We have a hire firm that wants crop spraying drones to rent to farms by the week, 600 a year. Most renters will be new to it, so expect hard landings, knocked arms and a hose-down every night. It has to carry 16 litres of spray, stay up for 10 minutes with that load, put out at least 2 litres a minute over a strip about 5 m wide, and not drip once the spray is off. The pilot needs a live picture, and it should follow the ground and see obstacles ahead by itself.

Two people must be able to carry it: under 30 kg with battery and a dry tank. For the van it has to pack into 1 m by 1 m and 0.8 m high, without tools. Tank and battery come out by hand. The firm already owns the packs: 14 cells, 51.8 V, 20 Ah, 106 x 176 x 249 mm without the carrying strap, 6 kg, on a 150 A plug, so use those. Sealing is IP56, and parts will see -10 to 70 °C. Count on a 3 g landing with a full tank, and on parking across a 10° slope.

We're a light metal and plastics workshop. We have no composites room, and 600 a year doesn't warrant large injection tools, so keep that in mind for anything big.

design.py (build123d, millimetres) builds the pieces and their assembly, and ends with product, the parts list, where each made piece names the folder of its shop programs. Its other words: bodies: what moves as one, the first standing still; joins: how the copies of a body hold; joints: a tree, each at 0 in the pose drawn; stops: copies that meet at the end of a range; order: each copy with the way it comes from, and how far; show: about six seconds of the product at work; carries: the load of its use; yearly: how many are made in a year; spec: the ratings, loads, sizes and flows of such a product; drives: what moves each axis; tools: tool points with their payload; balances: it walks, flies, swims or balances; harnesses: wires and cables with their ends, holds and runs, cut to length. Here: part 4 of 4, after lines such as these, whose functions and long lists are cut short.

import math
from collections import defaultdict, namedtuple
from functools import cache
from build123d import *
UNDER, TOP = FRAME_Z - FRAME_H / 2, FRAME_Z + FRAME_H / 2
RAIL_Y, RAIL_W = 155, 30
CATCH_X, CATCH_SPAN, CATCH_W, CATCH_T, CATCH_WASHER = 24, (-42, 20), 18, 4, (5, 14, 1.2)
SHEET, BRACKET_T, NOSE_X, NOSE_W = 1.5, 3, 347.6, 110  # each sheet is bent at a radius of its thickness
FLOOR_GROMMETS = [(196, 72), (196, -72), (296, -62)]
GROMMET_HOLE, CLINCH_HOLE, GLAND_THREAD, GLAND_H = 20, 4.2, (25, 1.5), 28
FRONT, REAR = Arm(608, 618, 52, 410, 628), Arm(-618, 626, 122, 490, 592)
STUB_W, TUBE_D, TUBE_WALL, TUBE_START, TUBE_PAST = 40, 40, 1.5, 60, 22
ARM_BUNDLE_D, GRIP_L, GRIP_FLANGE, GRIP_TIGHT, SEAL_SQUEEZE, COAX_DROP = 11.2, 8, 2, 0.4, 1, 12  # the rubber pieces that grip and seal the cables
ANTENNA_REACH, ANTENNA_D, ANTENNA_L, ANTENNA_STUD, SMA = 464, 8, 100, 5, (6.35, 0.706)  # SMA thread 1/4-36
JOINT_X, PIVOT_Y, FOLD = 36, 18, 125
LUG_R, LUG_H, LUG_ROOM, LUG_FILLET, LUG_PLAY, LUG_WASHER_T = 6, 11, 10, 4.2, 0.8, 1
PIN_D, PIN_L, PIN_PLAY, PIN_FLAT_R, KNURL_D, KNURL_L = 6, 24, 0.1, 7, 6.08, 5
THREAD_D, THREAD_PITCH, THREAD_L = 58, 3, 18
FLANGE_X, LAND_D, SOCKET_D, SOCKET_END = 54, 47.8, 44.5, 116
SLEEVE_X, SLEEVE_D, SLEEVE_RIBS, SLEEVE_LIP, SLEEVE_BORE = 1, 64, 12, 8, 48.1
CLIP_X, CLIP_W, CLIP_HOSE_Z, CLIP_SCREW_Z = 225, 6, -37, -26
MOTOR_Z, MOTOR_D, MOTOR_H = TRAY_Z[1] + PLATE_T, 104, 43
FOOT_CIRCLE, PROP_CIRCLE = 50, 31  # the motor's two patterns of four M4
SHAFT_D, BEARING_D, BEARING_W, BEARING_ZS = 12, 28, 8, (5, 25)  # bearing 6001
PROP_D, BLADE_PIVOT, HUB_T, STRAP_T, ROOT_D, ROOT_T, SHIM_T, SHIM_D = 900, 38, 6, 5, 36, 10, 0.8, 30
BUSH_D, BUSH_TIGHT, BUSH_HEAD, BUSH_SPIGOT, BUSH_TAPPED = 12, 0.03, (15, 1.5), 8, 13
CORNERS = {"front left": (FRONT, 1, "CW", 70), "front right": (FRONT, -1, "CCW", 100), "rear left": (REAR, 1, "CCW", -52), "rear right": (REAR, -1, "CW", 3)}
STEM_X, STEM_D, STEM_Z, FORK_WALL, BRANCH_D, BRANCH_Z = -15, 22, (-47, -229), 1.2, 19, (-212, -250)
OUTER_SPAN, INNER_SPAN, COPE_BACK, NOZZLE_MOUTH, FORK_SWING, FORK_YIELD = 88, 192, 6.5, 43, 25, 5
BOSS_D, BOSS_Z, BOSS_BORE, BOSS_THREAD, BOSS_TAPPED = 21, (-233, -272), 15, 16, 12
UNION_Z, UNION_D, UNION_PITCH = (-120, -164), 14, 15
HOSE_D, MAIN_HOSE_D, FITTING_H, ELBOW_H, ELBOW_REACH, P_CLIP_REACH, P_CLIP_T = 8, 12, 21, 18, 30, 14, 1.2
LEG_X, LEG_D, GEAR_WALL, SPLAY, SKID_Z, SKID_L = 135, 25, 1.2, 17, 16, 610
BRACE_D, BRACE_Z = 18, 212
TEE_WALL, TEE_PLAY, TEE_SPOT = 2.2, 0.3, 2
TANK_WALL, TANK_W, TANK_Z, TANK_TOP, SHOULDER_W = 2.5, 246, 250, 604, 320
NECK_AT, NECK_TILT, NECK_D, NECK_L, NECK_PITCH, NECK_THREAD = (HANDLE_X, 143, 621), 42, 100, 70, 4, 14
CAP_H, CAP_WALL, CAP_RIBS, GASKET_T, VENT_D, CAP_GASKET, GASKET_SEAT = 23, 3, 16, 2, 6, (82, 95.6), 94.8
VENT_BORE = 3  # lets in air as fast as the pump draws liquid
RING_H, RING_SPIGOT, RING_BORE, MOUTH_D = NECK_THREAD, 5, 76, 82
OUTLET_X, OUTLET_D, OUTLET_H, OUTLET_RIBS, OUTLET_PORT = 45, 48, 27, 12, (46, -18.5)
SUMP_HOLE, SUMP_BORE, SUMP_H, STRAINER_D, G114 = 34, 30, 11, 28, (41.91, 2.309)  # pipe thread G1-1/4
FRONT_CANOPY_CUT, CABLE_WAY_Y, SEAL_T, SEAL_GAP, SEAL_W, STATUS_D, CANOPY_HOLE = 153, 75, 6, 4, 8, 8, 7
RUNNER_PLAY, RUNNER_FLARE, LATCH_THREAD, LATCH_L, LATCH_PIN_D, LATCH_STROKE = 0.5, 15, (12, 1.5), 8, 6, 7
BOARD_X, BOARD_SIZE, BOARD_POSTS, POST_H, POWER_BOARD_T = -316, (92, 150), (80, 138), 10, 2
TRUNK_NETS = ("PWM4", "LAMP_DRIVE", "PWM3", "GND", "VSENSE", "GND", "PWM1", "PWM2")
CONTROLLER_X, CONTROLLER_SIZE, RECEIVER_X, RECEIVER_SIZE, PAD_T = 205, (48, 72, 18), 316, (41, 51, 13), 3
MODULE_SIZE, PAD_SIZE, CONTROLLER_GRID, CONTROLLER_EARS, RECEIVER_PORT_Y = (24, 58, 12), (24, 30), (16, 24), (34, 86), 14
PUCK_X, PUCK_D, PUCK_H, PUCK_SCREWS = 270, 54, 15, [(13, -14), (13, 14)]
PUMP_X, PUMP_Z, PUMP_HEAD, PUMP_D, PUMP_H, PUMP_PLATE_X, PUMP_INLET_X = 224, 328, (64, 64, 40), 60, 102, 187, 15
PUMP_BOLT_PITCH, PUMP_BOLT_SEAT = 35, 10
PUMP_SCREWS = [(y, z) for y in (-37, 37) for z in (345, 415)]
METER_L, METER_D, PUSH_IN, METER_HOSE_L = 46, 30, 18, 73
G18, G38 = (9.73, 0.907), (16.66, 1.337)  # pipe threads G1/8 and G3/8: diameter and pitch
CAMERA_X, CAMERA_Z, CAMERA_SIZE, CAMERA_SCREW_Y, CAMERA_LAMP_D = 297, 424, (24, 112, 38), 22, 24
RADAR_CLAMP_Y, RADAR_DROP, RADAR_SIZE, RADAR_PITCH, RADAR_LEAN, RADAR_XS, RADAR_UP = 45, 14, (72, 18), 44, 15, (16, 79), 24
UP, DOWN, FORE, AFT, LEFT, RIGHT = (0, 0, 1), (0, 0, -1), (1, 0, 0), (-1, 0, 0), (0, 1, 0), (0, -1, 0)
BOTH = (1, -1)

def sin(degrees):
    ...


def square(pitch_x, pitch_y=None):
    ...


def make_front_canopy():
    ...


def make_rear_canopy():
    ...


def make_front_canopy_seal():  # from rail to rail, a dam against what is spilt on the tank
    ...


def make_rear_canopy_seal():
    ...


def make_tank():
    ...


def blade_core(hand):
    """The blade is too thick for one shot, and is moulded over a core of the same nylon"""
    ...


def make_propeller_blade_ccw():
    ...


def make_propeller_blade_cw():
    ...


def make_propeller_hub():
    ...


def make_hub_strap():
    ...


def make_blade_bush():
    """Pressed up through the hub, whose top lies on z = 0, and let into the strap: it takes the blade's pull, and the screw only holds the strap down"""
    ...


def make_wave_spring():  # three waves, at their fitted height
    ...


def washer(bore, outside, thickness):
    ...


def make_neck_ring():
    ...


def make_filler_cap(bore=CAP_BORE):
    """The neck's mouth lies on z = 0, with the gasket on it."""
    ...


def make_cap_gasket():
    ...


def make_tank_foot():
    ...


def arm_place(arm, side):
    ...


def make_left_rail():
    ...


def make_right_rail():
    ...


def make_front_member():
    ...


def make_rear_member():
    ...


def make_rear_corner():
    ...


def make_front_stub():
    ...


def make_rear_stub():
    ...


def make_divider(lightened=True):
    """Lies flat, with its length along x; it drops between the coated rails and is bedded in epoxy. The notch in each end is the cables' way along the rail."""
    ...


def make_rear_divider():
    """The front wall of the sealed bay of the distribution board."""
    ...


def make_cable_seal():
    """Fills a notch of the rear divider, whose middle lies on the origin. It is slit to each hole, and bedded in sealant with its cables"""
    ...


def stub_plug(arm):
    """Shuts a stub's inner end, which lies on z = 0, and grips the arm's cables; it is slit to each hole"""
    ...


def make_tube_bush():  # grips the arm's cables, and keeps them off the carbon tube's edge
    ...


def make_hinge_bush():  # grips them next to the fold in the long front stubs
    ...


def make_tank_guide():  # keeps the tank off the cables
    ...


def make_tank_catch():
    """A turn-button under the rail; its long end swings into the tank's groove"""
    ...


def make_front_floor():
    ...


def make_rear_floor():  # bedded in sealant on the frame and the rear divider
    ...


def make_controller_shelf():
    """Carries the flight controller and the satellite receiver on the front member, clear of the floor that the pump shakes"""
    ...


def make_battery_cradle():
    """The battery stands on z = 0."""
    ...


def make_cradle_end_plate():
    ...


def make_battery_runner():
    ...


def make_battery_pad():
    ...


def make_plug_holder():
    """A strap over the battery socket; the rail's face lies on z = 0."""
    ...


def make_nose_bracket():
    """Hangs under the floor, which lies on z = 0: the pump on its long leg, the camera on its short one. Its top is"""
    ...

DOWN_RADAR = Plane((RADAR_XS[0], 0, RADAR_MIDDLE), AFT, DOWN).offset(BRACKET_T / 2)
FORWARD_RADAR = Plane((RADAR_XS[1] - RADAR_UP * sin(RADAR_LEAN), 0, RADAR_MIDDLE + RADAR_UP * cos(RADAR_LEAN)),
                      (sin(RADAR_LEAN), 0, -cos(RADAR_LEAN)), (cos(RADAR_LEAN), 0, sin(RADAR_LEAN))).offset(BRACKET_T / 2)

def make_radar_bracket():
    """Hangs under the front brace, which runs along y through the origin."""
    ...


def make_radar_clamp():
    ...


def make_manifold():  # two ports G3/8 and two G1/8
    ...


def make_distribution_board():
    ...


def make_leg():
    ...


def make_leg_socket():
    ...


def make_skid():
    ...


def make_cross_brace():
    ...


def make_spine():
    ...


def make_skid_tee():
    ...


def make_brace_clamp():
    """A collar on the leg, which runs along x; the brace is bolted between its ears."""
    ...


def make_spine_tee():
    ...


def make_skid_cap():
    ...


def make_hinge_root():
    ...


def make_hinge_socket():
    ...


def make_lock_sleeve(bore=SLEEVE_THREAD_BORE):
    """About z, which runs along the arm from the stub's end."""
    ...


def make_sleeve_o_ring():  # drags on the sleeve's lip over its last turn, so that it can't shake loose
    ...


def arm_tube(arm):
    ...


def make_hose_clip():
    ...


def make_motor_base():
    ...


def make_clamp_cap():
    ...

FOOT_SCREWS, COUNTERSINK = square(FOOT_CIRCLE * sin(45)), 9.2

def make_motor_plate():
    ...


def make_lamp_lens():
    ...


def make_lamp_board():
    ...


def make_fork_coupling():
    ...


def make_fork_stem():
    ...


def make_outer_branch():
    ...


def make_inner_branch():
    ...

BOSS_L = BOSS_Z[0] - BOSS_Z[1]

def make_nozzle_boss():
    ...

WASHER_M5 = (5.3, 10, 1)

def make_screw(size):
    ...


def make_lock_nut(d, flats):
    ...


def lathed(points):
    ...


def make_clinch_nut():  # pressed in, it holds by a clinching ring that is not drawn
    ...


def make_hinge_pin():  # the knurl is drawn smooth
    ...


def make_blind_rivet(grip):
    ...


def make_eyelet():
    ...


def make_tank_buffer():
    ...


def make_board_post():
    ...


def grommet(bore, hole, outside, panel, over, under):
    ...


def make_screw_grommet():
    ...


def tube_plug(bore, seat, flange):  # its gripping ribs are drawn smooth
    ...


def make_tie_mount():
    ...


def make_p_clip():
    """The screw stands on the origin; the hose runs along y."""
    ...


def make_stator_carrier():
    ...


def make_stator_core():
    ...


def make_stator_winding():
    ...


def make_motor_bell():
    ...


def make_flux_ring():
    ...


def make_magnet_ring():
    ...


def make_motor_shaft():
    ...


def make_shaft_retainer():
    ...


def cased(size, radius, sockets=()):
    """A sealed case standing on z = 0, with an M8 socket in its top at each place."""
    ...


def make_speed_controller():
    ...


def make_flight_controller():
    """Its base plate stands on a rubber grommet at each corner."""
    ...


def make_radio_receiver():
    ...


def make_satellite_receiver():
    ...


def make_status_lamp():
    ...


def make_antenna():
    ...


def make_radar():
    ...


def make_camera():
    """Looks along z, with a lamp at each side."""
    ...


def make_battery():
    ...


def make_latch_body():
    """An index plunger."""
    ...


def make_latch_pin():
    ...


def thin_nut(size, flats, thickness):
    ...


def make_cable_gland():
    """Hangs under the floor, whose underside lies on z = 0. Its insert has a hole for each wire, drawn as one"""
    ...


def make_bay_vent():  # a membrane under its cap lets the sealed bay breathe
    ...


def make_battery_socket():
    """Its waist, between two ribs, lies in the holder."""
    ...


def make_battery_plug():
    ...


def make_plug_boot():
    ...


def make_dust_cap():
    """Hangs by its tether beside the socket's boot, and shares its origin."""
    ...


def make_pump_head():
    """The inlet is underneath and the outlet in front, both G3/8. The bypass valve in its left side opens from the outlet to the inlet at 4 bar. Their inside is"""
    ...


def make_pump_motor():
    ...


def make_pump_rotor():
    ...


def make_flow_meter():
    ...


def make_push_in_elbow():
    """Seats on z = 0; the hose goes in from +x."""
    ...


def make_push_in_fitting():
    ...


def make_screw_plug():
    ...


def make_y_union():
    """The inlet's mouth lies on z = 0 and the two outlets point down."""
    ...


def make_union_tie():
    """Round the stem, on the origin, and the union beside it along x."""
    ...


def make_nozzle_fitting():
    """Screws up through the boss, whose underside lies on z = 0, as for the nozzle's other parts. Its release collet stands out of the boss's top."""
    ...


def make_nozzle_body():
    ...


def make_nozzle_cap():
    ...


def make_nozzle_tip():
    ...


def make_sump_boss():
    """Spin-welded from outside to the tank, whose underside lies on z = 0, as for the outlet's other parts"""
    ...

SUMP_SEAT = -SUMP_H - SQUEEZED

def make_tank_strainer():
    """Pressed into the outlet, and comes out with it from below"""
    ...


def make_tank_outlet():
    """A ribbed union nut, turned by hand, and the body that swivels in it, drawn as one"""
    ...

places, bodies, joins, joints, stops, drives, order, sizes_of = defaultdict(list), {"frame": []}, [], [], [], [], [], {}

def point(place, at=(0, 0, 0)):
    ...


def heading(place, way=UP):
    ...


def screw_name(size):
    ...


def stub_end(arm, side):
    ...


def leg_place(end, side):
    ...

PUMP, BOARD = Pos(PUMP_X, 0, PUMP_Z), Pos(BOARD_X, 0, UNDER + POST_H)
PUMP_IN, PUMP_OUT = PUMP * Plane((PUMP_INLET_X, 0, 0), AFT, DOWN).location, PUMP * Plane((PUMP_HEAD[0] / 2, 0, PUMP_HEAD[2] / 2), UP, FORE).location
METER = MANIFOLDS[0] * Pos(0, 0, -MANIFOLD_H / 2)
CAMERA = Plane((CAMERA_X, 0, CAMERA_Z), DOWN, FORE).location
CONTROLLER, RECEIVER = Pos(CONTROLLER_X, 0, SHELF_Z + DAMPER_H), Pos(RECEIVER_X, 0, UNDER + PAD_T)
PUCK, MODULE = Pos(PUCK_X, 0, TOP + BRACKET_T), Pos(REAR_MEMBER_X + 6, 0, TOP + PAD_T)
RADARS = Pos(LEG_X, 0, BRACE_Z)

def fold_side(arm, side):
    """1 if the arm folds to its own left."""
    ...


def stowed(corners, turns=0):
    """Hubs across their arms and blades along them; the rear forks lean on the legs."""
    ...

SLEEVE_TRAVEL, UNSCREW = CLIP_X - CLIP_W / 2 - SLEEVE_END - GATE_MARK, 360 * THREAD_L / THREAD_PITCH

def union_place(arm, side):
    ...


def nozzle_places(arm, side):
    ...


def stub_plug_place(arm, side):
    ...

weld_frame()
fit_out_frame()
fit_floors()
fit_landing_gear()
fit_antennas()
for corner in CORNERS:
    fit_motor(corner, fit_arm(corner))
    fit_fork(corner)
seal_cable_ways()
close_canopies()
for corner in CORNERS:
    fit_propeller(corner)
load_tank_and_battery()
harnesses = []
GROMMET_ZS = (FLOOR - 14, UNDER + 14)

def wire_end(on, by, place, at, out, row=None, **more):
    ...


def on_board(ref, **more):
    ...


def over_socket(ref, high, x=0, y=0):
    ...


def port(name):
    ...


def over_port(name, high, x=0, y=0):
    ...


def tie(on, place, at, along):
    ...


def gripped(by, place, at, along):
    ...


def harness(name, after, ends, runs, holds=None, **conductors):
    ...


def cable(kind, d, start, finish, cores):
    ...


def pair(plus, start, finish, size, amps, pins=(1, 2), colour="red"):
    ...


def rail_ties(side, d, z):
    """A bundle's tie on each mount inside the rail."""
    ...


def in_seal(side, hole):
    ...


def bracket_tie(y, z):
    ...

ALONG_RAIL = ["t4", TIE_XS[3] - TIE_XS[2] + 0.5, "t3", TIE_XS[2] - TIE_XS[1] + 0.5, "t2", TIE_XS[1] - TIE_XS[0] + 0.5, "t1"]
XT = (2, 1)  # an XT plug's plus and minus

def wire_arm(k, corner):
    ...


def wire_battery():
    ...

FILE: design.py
def wire_body():
    last = "Power module-1"
    signals = [(net, 0.02) for net in TRUNK_NETS]
    harness("Trunk", last, {"fc": port("motors"), "board": on_board("J10")},
            [["fc", 205, over_port("motors", 60, -4, -36), [176, -108, 540], *ALONG_RAIL, 68, "seal", 110, [-288, -104, 534], over_socket("J10", 50, 4, -22), "board"]],
            {**rail_ties(-1, 4.2, 4.4), **in_seal(-1, "upper")}, cables=[cable("8x0.08 screened cable", 4.2, "fc", "board", signals)])
    harness("Low-voltage supply", last, {"fc": port("power"), "module": wire_end(last, "lead", MODULE, (0, MODULE_SIZE[1] / 2, 6), LEFT)},
            [["fc", 205, over_port("power", 60, -4, 36), [176, 108, 540], *ALONG_RAIL, 68, "seal", 195, [-306, 114, 542], [-366, 92, 543], "module"]],
            {**rail_ties(1, 3.8, 8), **in_seal(1, "upper")}, cables=[cable("4x0.14 cable", 3.8, "fc", "module", [("+5V", 0.6), ("GND", 0.75), ("+12V", 0.9), ("GND", 0.75)])])
    harness("Module feed", last, {"module": wire_end(last, "lead", MODULE, (MODULE_SIZE[0] / 2, -20, 6), FORE, LEFT, pitch=2.5), "board": on_board("J12")},
            [{"via": ["module", 112, over_socket("J12", 42, -20), "board"], "cover": "twisted"}], wires=pair("VAUX", "module", "board", "AWG20", 0.4, XT))
    harness("Status lamp", last, {"lamp": wire_end("Status lamp-1", "lead", places["Status lamp"][0], (0, 0, -4), DOWN, LEFT, pitch=1.5), "board": on_board("J13")},
            [["lamp", 55, over_socket("J13", 26, -10), "board"]], wires=pair("LAMP", "lamp", "board", "AWG26", 0.02))
    left, right, nose = ([[x, y, z] for z in GROMMET_ZS] for x, y in FLOOR_GROMMETS)
    harness("Pump", last, {"pump": wire_end("Pump motor-1", "lead", PUMP, (0, PUMP_D / 2, 70), LEFT, UP, pitch=2.2), "fc": port("pump"), "board": on_board("J11")},
            [{"via": ["pump", 72, [208, 52, 408], "bar", 100, *left, "y"], "cover": "sleeve"}, {"via": ["y", 95, over_port("pump", 50, 0, 24), "fc"], "cover": "sleeve"},
             {"via": ["y", 135, [180, 98, 546], *ALONG_RAIL, 70, "seal", 135, [-274, 92, 524], over_socket("J11", 50, 8, 18), "board"], "cover": "twisted"}],
            {**rail_ties(1, 3.9, 4), **in_seal(1, "lower"), **bracket_tie(44, 438), "y": {"at": [*FLOOR_GROMMETS[0], UNDER + 37], "along": UP}},
            wires=[*pair("VPUMP", "pump", "board", "AWG20", 1.2, XT), ["PUMP_PWM", "pump.3", "fc.1", "AWG26 white silicone", 0.01], ["GND", "pump.4", "fc.2", "AWG26 black silicone", 0.01]])
    harness("Flow meter", last, {"meter": wire_end("Flow meter-1", "lead", METER, (0, METER_D / 2, -22), LEFT), "fc": port("meter")},
            [["meter", 112, [240, 48, 434], "bar", 195, *([x + 4, y, z] for x, y, z in left), over_port("meter", 52, -6, 24), "fc"]], bracket_tie(39, 452),
            cables=[cable("3x0.14 cable", 3.2, "meter", "fc", [("+5V", 0.02), ("GND", 0.02), ("PULSE", 0.01)])])
    harness("Satellite receiver", last, {"puck": wire_end("Satellite receiver-1", "lead", PUCK, (-PUCK_D / 2 + 8, 0, PUCK_H), UP), "fc": port("satellite")}, [["puck", 95, "fc"]],
            cables=[cable("6x0.08 screened cable", 3.4, "puck", "fc", [("+5V", 0.1), ("GND", 0.1), *((net, 0.01) for net in ("GNSS_TX", "GNSS_RX", "SCL", "SDA"))])])
    radio, top = "Radio receiver-1", RECEIVER_SIZE[2]
    harness("Radio", last, {"radio": wire_end(radio, "M8 5", RECEIVER, (0, RECEIVER_PORT_Y, top), UP, FORE), "fc": port("radio")},
            [["radio", 135, [262, 16, 578], "fc"]],
            cables=[cable("5x0.08 screened cable", 3.4, "radio", "fc", [("+12V", 0.6), ("GND", 0.6), *((net, 0.01) for net in ("SBUS", "LINK_TX", "LINK_RX"))])])
    harness("Camera", last, {"camera": wire_end("Camera-1", "lead", CAMERA, (-CAMERA_SIZE[2] / 2, -35, 10), AFT), "radio": wire_end(radio, "M8 4", RECEIVER, (0, -RECEIVER_PORT_Y, top), UP, FORE)},
            [["camera", 190, *nose, [306, -38, 562], "radio"]],
            cables=[cable("4x0.08 screened cable", 3.2, "camera", "radio", [("+12V", 0.35), ("GND", 0.35), ("VIDEO_TX", 0.01), ("VIDEO_RX", 0.01)])])
    for k, side in enumerate(BOTH, 1):
        harness(f"Antenna {k}", "Antenna nut-2",
                {"whip": wire_end(f"Antenna-{k}", "lead", places["Antenna"][k - 1], (0, 0, ANTENNA_STUD), UP), "radio": wire_end(radio, "SMA", RECEIVER, (10, side * RECEIVER_SIZE[1] / 2, top / 2), (0, side, 0))},
                [["whip", 175, point(arm_place(FRONT, side), (-ANTENNA_REACH - 30, -side * 12, -8)), "plug", 200, [224, side * 92, 516], [256, side * 84, 538], [304, side * 84, 518], "radio"]],
                {"plug": gripped(f"Front stub plug-{k}", stub_plug_place(FRONT, side), (-COAX_DROP, 0, GRIP_FLANGE - GRIP_L / 2), UP)},
                cables=[{"kind": "coax", "d": 1.13, "from": "whip", "to": "radio", "amps": 0.05}])
    leg, can = leg_place(1, -1), [("+12V", 0.17), ("GND", 0.17), ("CAN_H", 0.02), ("CAN_L", 0.02)]
    edge = (RADAR_SIZE[0] / 2, RADAR_SIZE[1] / 2 + 1)
    harness("Radars", "Antenna-2",
            {"down": wire_end("Terrain radar-1", "lead", RADARS * DOWN_RADAR.location, (0, -edge[0], edge[1]), RIGHT), "terrain": port("terrain"),
             "ahead": wire_end("Obstacle radar-1", "lead", RADARS * FORWARD_RADAR.location, (0, -edge[0], edge[1]), RIGHT), "obstacle": port("obstacle")},
            [["down", 125, "brace"], ["ahead", 145, "brace"], ["brace", 120, "knee", 111, "hip", 215, [180, -110, 450], *right, "y"],
             *(["y", length, over_port(name, 54, 0, -24), name] for name, length in (("terrain", 100), ("obstacle", 105)))],
            {"brace": tie("Cross brace-1", RADARS, (BRACE_D / 2 + 3, -150, 0), RIGHT), "y": {"at": [*FLOOR_GROMMETS[1], UNDER + 37], "along": UP},
             **{name: tie("Leg-3", Pos(LEG_D / 2 + 3, 0, 0) * leg, (up, 0, 0), FORE) for name, up in (("knee", 280), ("hip", 390))}},
            cables=[cable("4x0.08 screened cable", 3.2, start, finish, can) for start, finish in (("down", "terrain"), ("ahead", "obstacle"))])

def hose(name, after, d, start, finish, way, holds=None):
    harness(name, after, {"in": wire_end(start[0], "fitting", *start[1:]), "out": wire_end(finish[0], "fitting", *finish[1:])}, [["in", *way, "out"]], holds,
            cables=[{"kind": f"white PU hose {d}x{round(d * 0.65)}", "d": d, "from": "in", "to": "out"}])


def elbow(k):
    return f"Push-in elbow-{k}", places["Push-in elbow"][k - 1], (ELBOW_REACH - PUSH_IN, 0, ELBOW_H), FORE


def lay_hoses():
    hose("Suction hose", "@tank", MAIN_HOSE_D, ("Tank outlet-1", places["Tank outlet"][0], (OUTLET_PORT[0] - PUSH_IN, 0, OUTLET_PORT[1]), FORE), elbow(3), [152 + 2 * PUSH_IN])
    hose("Rear feed hose", "@radars", MAIN_HOSE_D, elbow(1), elbow(2), [215 + PUSH_IN, [215, 140, 472], "c1", 2 * LEG_X + 1, "c2", 295 + PUSH_IN, [-280, 150, 470]],
         {f"c{k}": {"by": f"P-clip-{k}", "at": point(clip, (-P_CLIP_REACH, 0, MAIN_HOSE_D / 2 + P_CLIP_T)), "along": AFT} for k, clip in enumerate(places["P-clip"], 1)})
    for k, (corner, (arm, side, *_)) in enumerate(CORNERS.items(), 1):
        union, stub, fork = (f"Y union-{k}", union_place(arm, side)), stub_end(arm, side), f"@{corner} fork"
        n = k if arm is FRONT else 7 - k
        hose(f"{corner} arm hose", fork, HOSE_D, (f"Push-in fitting-{n}", places["Push-in fitting"][n - 1], (0, 0, FITTING_H), UP), (*union, (0, 0, 0), UP),
             [505 if arm is FRONT else 420, point(stub, (-30, fold_side(arm, side) * 24, -42)), "clip", arm.reach - CLIP_X + 38],
             {"clip": {"by": f"Hose clip-{k}", "at": point(stub, (CLIP_X, 0, CLIP_HOSE_Z)), "along": heading(stub, FORE)}})
        for j, (name, s, nozzle) in enumerate(zip(("outer", "inner"), BOTH, nozzle_places(arm, side))):
            hose(f"{corner} {name} nozzle hose", fork, HOSE_D, (*union, (s * UNION_PITCH / 2, 0, UNION_Z[1] - UNION_Z[0]), DOWN),
                 (f"Nozzle fitting-{2 * k - 1 + j}", nozzle, (0, 0, NOZZLE_MOUTH), UP), [150 + 90 * j, point(nozzle, (-30, 0, BOSS_L + 36))])


for number, corner in enumerate(CORNERS, 1):
    wire_arm(number, corner)
wire_battery()
wire_body()
lay_hoses()


def copies(piece, part):
    return [place * part for place in places[piece]]


def screws(size):
    return copies(screw_name(size), make_screw(size))


if __name__ == "__main__":
    assembly = Compound(children=[
        *copies("Left rail", make_left_rail()),  # Left rail
        *copies("Right rail", make_right_rail()),  # Right rail
        *copies("Front member", make_front_member()),  # Front member
        *copies("Rear member", make_rear_member()),  # Rear member
        *copies("Front stub", make_front_stub()),  # Front stub
        *copies("Rear stub", make_rear_stub()),  # Rear stub
        *copies("Rear corner", make_rear_corner()),  # Rear corner
        *copies("Leg socket", make_leg_socket()),  # Leg socket
        *copies("Divider", make_divider()),  # Divider
        *copies("Rear divider", make_rear_divider()),  # Rear divider
        *copies("Cable seal", make_cable_seal()),  # Cable seal
        *copies("Bay vent", make_bay_vent()),  # Bay vent
        *copies("Front stub plug", stub_plug(FRONT)),  # Front stub plug
        *copies("Rear stub plug", stub_plug(REAR)),  # Rear stub plug
        *copies("Battery cradle", make_battery_cradle()),  # Battery cradle
        *copies("Clinch nut", make_clinch_nut()),  # Clinch nut
        *copies("Cradle end plate", make_cradle_end_plate()),  # Cradle end plate
        *copies("Battery pad", make_battery_pad()),  # Battery pad
        *copies("Battery runner", make_battery_runner()),  # Battery runner
        *copies("Battery latch", make_latch_body()),  # Battery latch
        *copies("Battery latch pin", make_latch_pin()),  # Battery latch pin
        *copies("Latch nut", thin_nut(LATCH_THREAD, 17, 4)),  # Latch nut
        *copies("Tie mount", make_tie_mount()),  # Tie mount
        *copies("Tank buffer", make_tank_buffer()),  # Tank buffer
        *copies("Status lamp", make_status_lamp()),  # Status lamp
        *copies("Battery socket", make_battery_socket()),  # Battery socket
        *copies("Socket boot", make_plug_boot()),  # Socket boot
        *copies("Socket dust cap", make_dust_cap()),  # Socket dust cap
        *copies("Plug holder", make_plug_holder()),  # Plug holder
        *copies("Front floor", make_front_floor()),  # Front floor
        *copies("Cable grommet", grommet(15, GROMMET_HOLE, 25, SHEET, 2, 2)),  # Cable grommet
        *copies("Rear floor", make_rear_floor()),  # Rear floor
        *copies("Cable gland", make_cable_gland()),  # Cable gland
        *copies("Gland nut", thin_nut(GLAND_THREAD, 32, 5)),  # Gland nut
        *copies("Board post", make_board_post()),  # Board post
        *copies("Distribution board", make_distribution_board()),  # Distribution board
        *copies("Camera", make_camera()),  # Camera
        *copies("Camera lamp", lathed([(0, 0), (CAMERA_LAMP_D / 2, 0), (CAMERA_LAMP_D / 2, 3), (8, 5), (0, 6)])),  # Camera lamp
        *copies("Nose bracket", make_nose_bracket()),  # Nose bracket
        *copies("Manifold", make_manifold()),  # Manifold
        *copies("Push-in fitting", make_push_in_fitting()),  # Push-in fitting
        *copies("Push-in elbow", make_push_in_elbow()),  # Push-in elbow
        *copies("Flow meter", make_flow_meter()),  # Flow meter
        *copies("Meter hose", washer(8, MAIN_HOSE_D, METER_HOSE_L)),  # Meter hose
        *copies("Drain plug", make_screw_plug()),  # Drain plug
        *copies("Pump motor", make_pump_motor()),  # Pump motor
        *copies("Pump head", make_pump_head()),  # Pump head
        *copies("Pump rotor", make_pump_rotor()),  # Pump rotor
        *copies("Mounting pad", cased((*PAD_SIZE, PAD_T), 2)),  # Mounting pad
        *copies("Controller shelf", make_controller_shelf()),  # Controller shelf
        *copies("Flight controller", make_flight_controller()),  # Flight controller
        *copies("Radio receiver", make_radio_receiver()),  # Radio receiver
        *copies("Satellite receiver", make_satellite_receiver()),  # Satellite receiver
        *copies("Power module", cased(MODULE_SIZE, 3)),  # Power module
        *copies("Spine", make_spine()),  # Spine
        *copies("Cross brace", make_cross_brace()),  # Cross brace
        *copies("Spine tee", make_spine_tee()),  # Spine tee
        *copies("Brace clamp", make_brace_clamp()),  # Brace clamp
        *copies("Lock nut M4", make_lock_nut(4, 7)),  # Lock nut M4
        *copies("Tee rivet", make_blind_rivet(TEE_SPOT + GEAR_WALL)),  # Tee rivet
        *copies("Leg", make_leg()),  # Leg
        *copies("P-clip", make_p_clip()),  # P-clip
        *copies("Skid", make_skid()),  # Skid
        *copies("Skid tee", make_skid_tee()),  # Skid tee
        *copies("Skid cap", make_skid_cap()),  # Skid cap
        *copies("Radar clamp", make_radar_clamp()),  # Radar clamp
        *copies("Radar bracket", make_radar_bracket()),  # Radar bracket
        *copies("Terrain radar", make_radar()),  # Terrain radar
        *copies("Obstacle radar", make_radar()),  # Obstacle radar
        *copies("Antenna", make_antenna()),  # Antenna
        *copies("Antenna nut", thin_nut(SMA, 8, 2)),  # Antenna nut
        *copies("Hinge socket", make_hinge_socket()),  # Hinge socket
        *copies("Front arm tube", arm_tube(FRONT)),  # Front arm tube
        *copies("Blind rivet", make_blind_rivet((SOCKET_D - TUBE_D) / 2 + TUBE_WALL)),  # Blind rivet
        *copies("Hinge root", make_hinge_root()),  # Hinge root
        *copies("Hinge pin", make_hinge_pin()),  # Hinge pin
        *copies("Hinge washer", washer(PIN_D + 0.2, 2 * LUG_R, LUG_WASHER_T)),  # Hinge washer
        *copies("Sleeve O-ring", make_sleeve_o_ring()),  # Sleeve O-ring
        *copies("Tube bush", make_tube_bush()),  # Tube bush
        *copies("Hinge bush", make_hinge_bush()),  # Hinge bush
        *copies("Lock sleeve", make_lock_sleeve()),  # Lock sleeve
        *copies("Hose clip", make_hose_clip()),  # Hose clip
        *copies("Lock nut M3", make_lock_nut(3, 5.5)),  # Lock nut M3
        *copies("Motor stator", make_stator_core()),  # Motor stator
        *copies("Motor winding", make_stator_winding()),  # Motor winding
        *copies("Motor carrier", make_stator_carrier()),  # Motor carrier
        *copies("Motor bearing outer ring", washer(17.5, BEARING_D, BEARING_W)),  # Motor bearing outer ring
        *copies("Motor magnets", make_magnet_ring()),  # Motor magnets
        *copies("Motor flux ring", make_flux_ring()),  # Motor flux ring
        *copies("Motor bell", make_motor_bell()),  # Motor bell
        *copies("Motor shaft", make_motor_shaft()),  # Motor shaft
        *copies("Motor bearing inner ring", washer(SHAFT_D, 17.4, BEARING_W)),  # Motor bearing inner ring
        *copies("Motor shaft retainer", make_shaft_retainer()),  # Motor shaft retainer
        *copies("Motor plate", make_motor_plate()),  # Motor plate
        *copies("Speed controller", make_speed_controller()),  # Speed controller
        *copies("Motor base", make_motor_base()),  # Motor base
        *copies("Lamp lens", make_lamp_lens()),  # Lamp lens
        *copies("Lamp board", make_lamp_board()),  # Lamp board
        *copies("Clamp cap", make_clamp_cap()),  # Clamp cap
        *copies("Fork coupling", make_fork_coupling()),  # Fork coupling
        *copies("Eyelet", make_eyelet()),  # Eyelet
        *copies("Fork stem", make_fork_stem()),  # Fork stem
        *copies("Outer branch", make_outer_branch()),  # Outer branch
        *copies("Nozzle boss", make_nozzle_boss()),  # Nozzle boss
        *copies("Inner branch", make_inner_branch()),  # Inner branch
        *copies("Stem plug", tube_plug(3, STEM_D - 2 * FORK_WALL + 0.06, STEM_D)),  # Stem plug
        *copies("Nozzle fitting", make_nozzle_fitting()),  # Nozzle fitting
        *copies("Nozzle body", make_nozzle_body()),  # Nozzle body
        *copies("Nozzle cap", make_nozzle_cap()),  # Nozzle cap
        *copies("Nozzle tip", make_nozzle_tip()),  # Nozzle tip
        *copies("Y union", make_y_union()),  # Y union
        *copies("Union tie", make_union_tie()),  # Union tie
        *copies("Rear arm tube", arm_tube(REAR)),  # Rear arm tube
        *copies("Front canopy seal", make_front_canopy_seal()),  # Front canopy seal
        *copies("Front canopy", make_front_canopy()),  # Front canopy
        *copies("Canopy grommet", make_screw_grommet()),  # Canopy grommet
        *copies("Controller damper", make_screw_grommet()),  # Controller damper
        *copies("Rear canopy seal", make_rear_canopy_seal()),  # Rear canopy seal
        *copies("Rear canopy", make_rear_canopy()),  # Rear canopy
        *copies("Propeller hub", make_propeller_hub()),  # Propeller hub
        *copies("Blade bush", make_blade_bush()),  # Blade bush
        *copies("Friction washer", washer(BUSH_D + 0.2, SHIM_D, SHIM_T)),  # Friction washer
        *copies("Wave spring", make_wave_spring()),  # Wave spring
        *copies("Washer M5", washer(*WASHER_M5)),  # Washer M5
        *copies("Propeller blade CW", make_propeller_blade_cw()),  # Propeller blade CW
        *copies("Hub strap", make_hub_strap()),  # Hub strap
        *copies("Propeller blade CCW", make_propeller_blade_ccw()),  # Propeller blade CCW
        *copies("Blade core CW", blade_core(-1)),  # Blade core CW
        *copies("Blade core CCW", blade_core(1)),  # Blade core CCW
        *copies("Tank guide", make_tank_guide()),  # Tank guide
        *copies("Tank catch", make_tank_catch()),  # Tank catch
        *copies("Catch washer", washer(*CATCH_WASHER)),  # Catch washer
        *copies("Tank", make_tank()),  # Tank
        *copies("Tank foot", make_tank_foot()),  # Tank foot
        *copies("Neck ring", make_neck_ring()),  # Neck ring
        *copies("Tank strainer", make_tank_strainer()),  # Tank strainer
        *copies("Sump boss", make_sump_boss()),  # Sump boss
        *copies("Outlet gasket", washer(SUMP_BORE, 39, GASKET_T)),  # Outlet gasket
        *copies("Tank outlet", make_tank_outlet()),  # Tank outlet
        *copies("Filler cap", make_filler_cap()),  # Filler cap
        *copies("Vent valve", grommet(VENT_BORE, VENT_D, 11, CAP_WALL, 1.5, 1)),  # Vent valve
        *copies("Cap gasket", make_cap_gasket()),  # Cap gasket
        *copies("Battery", make_battery()),  # Battery
        *copies("Battery plug", make_battery_plug()),  # Battery plug
        *copies("Plug boot", make_plug_boot()),  # Plug boot
        *screws("ISO10642 M4x12"),  # Countersunk screw M4x12, thread lock
        *screws("ISO4026 M4x6"),  # Set screw M4x6, thread lock
        *screws("ISO4762 M3x8"),  # Cap screw M3x8, nylon patch
        *screws("ISO4762 M4x10"),  # Cap screw M4x10, thread lock
        *screws("ISO4762 M4x12"),  # Cap screw M4x12, thread lock
        *screws("ISO4762 M4x20"),  # Cap screw M4x20, thread lock
        *screws("ISO4762 M5x12"),  # Cap screw M5x12, thread lock
        *screws("ISO7380 M3x12"),  # Button screw M3x12, nylon patch
        *screws("ISO7380 M3x14"),  # Button screw M3x14
        *screws("ISO7380 M3x30"),  # Button screw M3x30, thread lock
        *screws("ISO7380 M3x35"),  # Button screw M3x35, thread lock
        *screws("ISO7380 M3x6"),  # Button screw M3x6, thread lock
        *screws("ISO7380 M3x8"),  # Button screw M3x8, nylon patch
        *screws("ISO7380 M4x14"),  # Button screw M4x14, thread lock
        *screws("ISO7380 M4x30"),  # Button screw M4x30
        *screws("ISO7380 M4x35"),  # Button screw M4x35
        *screws("ISO7380 M4x40"),  # Button screw M4x40, thread lock
        *screws("ISO7380 M4x8"),  # Button screw M4x8, thread lock
        *screws("TAPPING 2.2x6.5"),  # Tapping screw 2.2x6.5
        *screws("TAPPING 2.9x9.5"),  # Tapping screw 2.9x9.5
    ])


def made(material, finish, *names):
    return {name: {"folder": name.lower().replace(" ", "_"), "material": material, "finish": finish} for name in names}


def bought(name, material, finish, grams, *threads, **more):
    return {"bought": name, "material": material, "finish": finish, "grams": grams, **({"threads": list(threads)} if threads else {}), **more}


def thread(male, size, start, end):
    return {"male": male, "d": size[0], "pitch": size[1], "from": list(start), "to": list(end)}


BLACK, ANODISED, COATED, RUBBER = "#1d1e20 plastic", "black anodised", "#202124 paint", "black rubber"
M3, M4, SLEEVE_THREAD, CAP_THREAD = (3, 0.5), (4, 0.7), (THREAD_D, THREAD_PITCH), (NECK_D, NECK_PITCH)
MOTOR_UNIT = "brushless outrunner motor 9620, 100 KV, 52 V, 53 A without end, 120 A peak, sensorless, two sealed 6001 ball bearings"
PUMP_UNIT = "brushless motor 52 V 60 W with driver and diaphragm pump head, 5 l/min, 3.5 bar, with bypass valve set to 4 bar"
NOZZLE_UNIT = "spray nozzle with diaphragm check valve, quarter-turn cap with round seat, and flat-fan tip 110-01"
BATTERY_UNIT = "smart lithium polymer battery 14S 51.8 V 20 Ah, with protection board and thermistor"
CAMERA_UNIT = "FPV camera with two LED lamps, 12 V 4 W, IP67"
OUTLET_UNIT = "tank outlet with union nut G1-1/4, 50 mesh finger strainer and self-closing 12 mm push-in coupling"
LATCH_UNIT = "index plunger M12x1.5, pin 6, stroke 7, spring 8 to 18 N, with rest position"
SOCKET_UNIT, PLUG_UNIT = "anti-spark socket AS150U, 150 A, with boot and dust cap", "anti-spark plug AS150U, 150 A, with boot"

pieces = {
    **made("aluminium 6061-T6", COATED, "Left rail", "Right rail", "Front member", "Rear member", "Rear corner", "Front stub", "Rear stub", "Leg socket",
           "Fork stem", "Outer branch", "Inner branch", "Nozzle boss"),
    **made("aluminium 6061-T6", ANODISED, "Divider", "Rear divider", "Tank catch", "Radar clamp", "Skid", "Cross brace", "Spine", "Motor plate"),
    **made("aluminium 7075-T6", ANODISED, "Hinge root", "Hinge socket"),
    **made("aluminium 7075-T6", "aluminium", "Propeller hub", "Hub strap"),
    **made("aluminium 5052-H32", ANODISED, "Front floor", "Rear floor", "Battery cradle", "Cradle end plate", "Plug holder", "Nose bracket", "Radar bracket", "Controller shelf"),
    **made("aluminium A380", COATED, "Motor base", "Clamp cap"),
    **made("stainless steel 303", "stainless steel", "Blade bush"),
    **made("PA6-GF30", BLACK, "Skid tee", "Brace clamp", "Spine tee", "Lock sleeve"),
    **made("PA6-GF30", "#34363d plastic", "Propeller blade CW", "Propeller blade CCW", "Blade core CW", "Blade core CCW"),
    **made("PA6", BLACK, "Hose clip"),
    **made("acetal (POM)", BLACK, "Tank guide", "Manifold"),
    **made("acetal (POM)", "white plastic", "Battery runner"),
    **made("ASA", "#f7e81e plastic", "Front canopy", "Rear canopy"),
    **made("HDPE", "#dfe4e6 plastic", "Tank", "Neck ring"),
    **made("HDPE", BLACK, "Tank foot"),
    **made("PP", BLACK, "Filler cap"),
    **made("PC", "#4be884 plastic", "Lamp lens"),
    **made("rubber EPDM", RUBBER, "Skid cap", "Fork coupling", "Cap gasket", "Cable seal", "Front stub plug", "Rear stub plug", "Tube bush", "Hinge bush"),
    **made("foam", "black foam", "Front canopy seal", "Rear canopy seal", "Battery pad"),
    **made("FR4", "green", "Distribution board", "Lamp board"),
    **{name: {"bought": size, "material": "stainless steel A2", "finish": "stainless steel"} for name, size in sizes_of.items()},
    **{f"Lock nut {size}": {"bought": f"ISO10511 {size}", "material": "stainless steel A2", "finish": "stainless steel"} for size in ("M3", "M4")},
    "Clinch nut": {"bought": "CLINCH M3", "material": "stainless steel A2", "finish": "stainless steel"},
    "Hinge pin": bought(f"hinge pin {PIN_D} x {PIN_L}, hardened, one end knurled", "stainless steel 420", "stainless steel", 5.3),
    "Blind rivet": bought("blind rivet 3.2 x 8, dome, aluminium, grip 3.5 to 5", "aluminium AlMg3.5", "aluminium", 0.4, set=True),
    "Tee rivet": bought("blind rivet 3.2 x 6, dome, aluminium, grip 1.5 to 3.5", "aluminium AlMg3.5", "aluminium", 0.3, set=True),
    "Eyelet": bought("flanged spacer sleeve 3.2 x 5 x 6, flange 9", "stainless steel A2", "stainless steel", 0.8),
    "Antenna nut": bought("hexagon nut 1/4-36, 8 across flats", "stainless steel A2", "stainless steel", 0.4, thread(False, SMA, (0, 0, 0), (0, 0, 2))),
    "Tank buffer": bought("rubber buffer 15 x 30, steel insert M4", "rubber EPDM", RUBBER, 8, thread(False, M4, (0, 0, 0), (0, 0, 6))),
    "Wave spring": bought("wave washer 25.6 x 21.4 x 0.3, free height 3, 40 N at 1.4", "stainless spring steel", "stainless steel", 0.4, flexible=True),
    "Washer M5": {"bought": "ISO7089 M5", "material": "stainless steel A2", "finish": "stainless steel"},
    "Board post": bought("hexagon standoff M3 x 10, female-female, aluminium", "aluminium", ANODISED, 0.6, thread(False, M3, (0, 0, 0), (0, 0, POST_H))),
    "Friction washer": bought("acetal washer 12.2 x 30 x 0.8", "acetal (POM)", "white plastic", 0.7),
    "Hinge washer": bought("polyurethane washer 6.2 x 12 x 1, 85 Shore A", "rubber, polyurethane", RUBBER, 0.1),
    "Catch washer": bought("polyurethane washer 5 x 14 x 1.2, 70 Shore A", "rubber, polyurethane", RUBBER, 0.2),
    "Sleeve O-ring": bought("O-ring 44 x 2, 70 Shore A", "rubber EPDM", RUBBER, 0.5),
    "Cable gland": bought("cable gland M25x1.5, IP68, with insert for two wires of 7 to 8.5", "PA6", BLACK, 16, thread(True, GLAND_THREAD, (0, 0, 0), (0, 0, 8))),
    "Gland nut": bought("gland lock nut M25x1.5", "PA6", BLACK, 3, thread(False, GLAND_THREAD, (0, 0, 0), (0, 0, 5))),
    "Bay vent": bought("push-in membrane vent, 4 mm stem, IP67", "PA6", BLACK, 0.3),
    "Battery latch": bought(LATCH_UNIT, "stainless steel", "stainless steel", 16, thread(True, LATCH_THREAD, (0, 0, 0), (0, 0, -LATCH_L))),
    "Battery latch pin": bought(LATCH_UNIT, "stainless steel", BLACK, 14),
    "Latch nut": bought("thin nut M12x1.5, 17 across flats, with thread lock", "stainless steel A2", "stainless steel", 4.5, thread(False, LATCH_THREAD, (0, 0, 0), (0, 0, 4))),
    "Meter hose": bought(f"white PU hose 12x8, cut {METER_HOSE_L} long", "TPU", "white plastic", 5.5),
    "Cable grommet": bought("rubber grommet for a 20 mm hole, 20 x 15, 1.5 mm panel", "rubber EPDM", RUBBER, 2, flexible=True),
    "Canopy grommet": bought("rubber canopy grommet for a 7 mm hole, 7 x 5", "rubber EPDM", RUBBER, 0.3, flexible=True),
    "Controller damper": bought("damping grommet for a 7 mm hole, 7 x 5, 30 Shore A", "silicone", "grey rubber", 0.3, flexible=True),
    "Vent valve": bought("umbrella vent valve for a 6 mm hole, 3 mm bore, opens at 2 mbar", "rubber FKM", RUBBER, 0.5, flexible=True),
    "Outlet gasket": bought("flat gasket 30 x 39 x 2", "rubber EPDM", RUBBER, 1.2),
    "Mounting pad": bought("self-adhesive damping pad 24 x 30 x 3", "foam", "grey foam", 0.6),
    "Stem plug": bought("ribbed plug for tube 22 x 1.2, with drain hole", "LDPE", BLACK, 1.2),
    "Tie mount": bought("self-adhesive cable tie mount 25 x 25", "PA6", BLACK, 1.3),
    "P-clip": bought("nylon P-clip 12 mm, 10 wide, M4, natural", "PA6", "white plastic", 1, flexible=True),
    "Union tie": bought("cable tie 4.8 x 160, nylon", "PA6", BLACK, 0.9, flexible=True),
    "Front arm tube": bought("roll-wrapped carbon fibre tube 40 x 37, supplied 372 long and drilled", "carbon fibre", "#1b1c1f plastic", 105),
    "Rear arm tube": bought("roll-wrapped carbon fibre tube 40 x 37, supplied 452 long and drilled", "carbon fibre", "#1b1c1f plastic", 127),
    "Leg": bought("roll-wrapped carbon fibre tube 25 x 22, supplied 486 long, mitred and drilled", "carbon fibre", "#1b1c1f plastic", 83),
    "Motor carrier": bought(MOTOR_UNIT, "aluminium", ANODISED, 105, *(thread(False, M4, (x, y, 0), (x, y, 10)) for x, y in FOOT_SCREWS)),
    "Motor stator": bought(MOTOR_UNIT, "electrical steel", "dark grey paint", 319),
    "Motor winding": bought(MOTOR_UNIT, "enamelled copper", "copper", 152),
    "Motor magnets": bought(MOTOR_UNIT, "NdFeB", "nickel", 85),
    "Motor flux ring": bought(MOTOR_UNIT, "steel", COATED, 85),
    "Motor bell": bought(MOTOR_UNIT, "aluminium", "aluminium", 62, *(thread(False, M4, (x, y, MOTOR_H), (x, y, MOTOR_H - 8)) for x, y in square(PROP_CIRCLE * sin(45)))),
    "Motor shaft": bought(MOTOR_UNIT, "stainless steel", "stainless steel", 35),
    "Motor shaft retainer": bought(MOTOR_UNIT, "stainless steel", "stainless steel", 6),
    "Motor bearing outer ring": bought(MOTOR_UNIT, "stainless steel", "stainless steel", 15),
    "Motor bearing inner ring": bought(MOTOR_UNIT, "stainless steel", "stainless steel", 7),
    "Speed controller": bought("potted sensorless speed controller 14S, 80 A without end, 120 A peak, with current limit and 12 V lamp outlet", "aluminium", ANODISED, 90),
    "Pump motor": bought(PUMP_UNIT, "aluminium", ANODISED, 190, *(thread(False, M4, (PUMP_PLATE_X - PUMP_X, y, z - PUMP_Z), (-PUMP_HEAD[0] / 2, y, z - PUMP_Z)) for y, z in PUMP_SCREWS),
                         *(thread(False, M3, (x, y, PUMP_HEAD[2]), (x, y, PUMP_HEAD[2] + 8)) for x, y in square(PUMP_BOLT_PITCH))),
    "Pump head": bought(PUMP_UNIT, "PP-GF30", BLACK, 130, thread(False, G38, (PUMP_INLET_X, 0, 0), (PUMP_INLET_X, 0, 10)),
                        thread(False, G38, (PUMP_HEAD[0] / 2, 0, PUMP_HEAD[2] / 2), (PUMP_HEAD[0] / 2 - 10, 0, PUMP_HEAD[2] / 2))),
    "Pump rotor": bought(PUMP_UNIT, "stainless steel", "stainless steel", 80),
    "Flow meter": bought("turbine flow meter 0.2 to 6 l/min, 5 V, G3/8 to 12 mm push-in", "acetal (POM)", BLACK, 45, thread(True, G38, (0, 0, 0), (0, 0, 7.5))),
    "Push-in elbow": bought("push-in elbow G3/8, 12 mm tube, swivelling, 10 bar", "acetal (POM)", BLACK, 18, thread(True, G38, (0, 0, 0), (0, 0, -8))),
    "Push-in fitting": bought("push-in fitting G1/8, 8 mm tube, straight, 10 bar", "acetal (POM)", BLACK, 5, thread(True, G18, (0, 0, 0), (0, 0, -6))),
    "Drain plug": bought("screw plug G3/8 with seal", "acetal (POM)", BLACK, 4, thread(True, G38, (0, 0, 0), (0, 0, -7.5))),
    "Y union": bought("push-in Y union, 8 mm tube, 10 bar", "acetal (POM)", BLACK, 10),
    "Nozzle fitting": bought("push-in bulkhead fitting M16x1, long acetal body, 8 mm tube, G1/8 stud", "stainless steel 316", "stainless steel", 30,
                             thread(True, (BOSS_THREAD, 1), (0, 0, 0), (0, 0, 10)), thread(True, G18, (0, 0, -8), (0, 0, -15))),
    "Nozzle body": bought(NOZZLE_UNIT, "acetal (POM)", BLACK, 25, thread(False, G18, (0, 0, -8), (0, 0, -17))),
    "Nozzle cap": bought(NOZZLE_UNIT, "acetal (POM)", "#f9cf12 plastic", 7),
    "Nozzle tip": bought(NOZZLE_UNIT, "acetal (POM)", "#f9cf12 plastic", 1.5),
    "Sump boss": bought("spin-weld boss G1-1/4 for a 34 mm hole", "HDPE", "#dfe4e6 plastic", 10, thread(True, G114, (0, 0, -2.5), (0, 0, -SUMP_H))),
    "Tank strainer": bought(OUTLET_UNIT, "PP", BLACK, 7),
    "Tank outlet": bought(OUTLET_UNIT, "PP", BLACK, 32, thread(False, G114, (0, 0, -3), (0, 0, SUMP_SEAT))),
    "Battery": bought(BATTERY_UNIT, "PC", "#d9dbe2 plastic", 6000),
    "Battery socket": bought(SOCKET_UNIT, "PA6", "#f5b914 plastic", 22),
    "Socket boot": bought(SOCKET_UNIT, "PA6", BLACK, 6),
    "Socket dust cap": bought(SOCKET_UNIT, "silicone", RUBBER, 3),
    "Battery plug": bought(PLUG_UNIT, "PA6", "#f5b914 plastic", 20),
    "Plug boot": bought(PLUG_UNIT, "PA6", BLACK, 6),
    "Flight controller": bought("agricultural flight controller with damped IMU and barometer, flight fence, and rotor stop on tilt and on lost signal when landed, 5 V 3 W, IP67, M8 sockets", "aluminium", ANODISED, 110),
    "Power module": bought("power module, 14S in, 5 V 3 A and 12 V 3 A out", "aluminium", ANODISED, 35),
    "Satellite receiver": bought("GNSS receiver with compass, 5 V, IP67", "ASA", BLACK, 40, *(thread(False, M3, (x, y, 0), (x, y, 6)) for x, y in PUCK_SCREWS)),
    "Radio receiver": bought("radio receiver 2.4 GHz for control, telemetry and video, 12 V, IP67, M8 and SMA sockets", "ASA", BLACK, 35),
    "Antenna": bought("whip antenna 2.4 GHz, 1/4-36 stud, with coax tail", "TPU", BLACK, 9, thread(True, SMA, (0, 0, 0), (0, 0, ANTENNA_STUD))),
    "Status lamp": bought("LED status lamp M8x0.75, 5 V", "PC", "#ff8a30 plastic", 4, thread(True, (STATUS_D, 0.75), (0, 0, 0), (0, 0, RAIL_W))),
    "Camera": bought(CAMERA_UNIT, "ASA", BLACK, 70, *(thread(False, M3, (0, s * CAMERA_SCREW_Y, 0), (0, s * CAMERA_SCREW_Y, 7)) for s in BOTH)),
    "Camera lamp": bought(CAMERA_UNIT, "PC", "white plastic", 3),
    **{f"{kind} radar": bought(f"{kind.lower()} radar 24 GHz, CAN, 12 V 2 W, IP67", "ASA", BLACK, 90,
                               *(thread(False, M3, (0, s * RADAR_PITCH / 2, 0), (0, s * RADAR_PITCH / 2, 7)) for s in BOTH)) for kind in ("Terrain", "Obstacle")},
}
pieces["Hinge root"]["threads"] = [thread(True, SLEEVE_THREAD, (0, 0, 0), (THREAD_L, 0, 0))]
pieces["Lock sleeve"]["threads"] = [thread(False, SLEEVE_THREAD, (0, 0, SLEEVE_X), (0, 0, THREAD_L))]
pieces["Neck ring"]["threads"] = [thread(True, CAP_THREAD, (0, 0, 0), (0, 0, -RING_H))]
pieces["Filler cap"]["threads"] = [thread(False, CAP_THREAD, (0, 0, 0), (0, 0, -NECK_THREAD))]


def everywhere(joint, value, among=CORNERS):
    return {f"{corner} {joint}": value for corner in among}


def only(word, pose):
    return {joint: value for joint, value in pose.items() if word in joint}


FRONTS, REARS = list(CORNERS)[:2], list(CORNERS)[2:]

product = {
    "name": "Agricultural spraying drone, four rotors, 16 litres",
    "yearly": 600,
    "pieces": pieces,
    "bodies": bodies,
    "joins": joins,
    "joints": joints,
    "stops": stops,
    "drives": drives,
    "harnesses": harnesses,
    "order": order,
    "balances": True,
    "tools": [{"on": "Tank-1", "at": [OUTLET_X, 40, TANK_Z], "payload_kg": 16}],
    "carries": [{"on": ["Tank-1"], "newtons": 160}],
    "show": [{"move": {**only("rotor", stowed(CORNERS, 5)), "pump": 2160}, "seconds": 3.5, "steady": True, "light": True},
             {"move": {**only("blade", stowed(CORNERS)), **everywhere("lock.turn", UNSCREW), **everywhere("lock.slide", THREAD_L)}, "seconds": 1},
             {"move": everywhere("lock.slide", SLEEVE_TRAVEL), "seconds": 0.5},
             {"move": {**everywhere("fold", FOLD, REARS), **only("fork", stowed(REARS))}, "seconds": 1},
             {"move": everywhere("fold", FOLD, FRONTS), "seconds": 1}],
    # 18 kg empty, and 6 kg of battery. The bay of the distribution board is sealed; the front canopy only sheds spray, and the units and plugs under it are sealed themselves
    "spec": {"grams": 24000, "size": [None, None, 700], "volts": 51.8, "watts": 5300, "ip": 56, "run_hours": 0.17, "use": "outdoor", "celsius": [-10, 70], "rpm": 2450,
             # From the strainer to the pump, and from the pump to a front and a rear nozzle
             "flows": [{"of": "water", "bar": 0.03, "in": [OUTLET_X, 0, TANK_Z - 5], "out": point(PUMP_IN, (0, 0, ELBOW_H)), "bore": 7},
                       *({"of": "water", "bar": 3.5, "in": point(PUMP_OUT, (0, 0, ELBOW_H)), "out": point(nozzle_places(arm, 1)[0], (0, 0, -72)), "bore": 4} for arm in (FRONT, REAR))]},
}
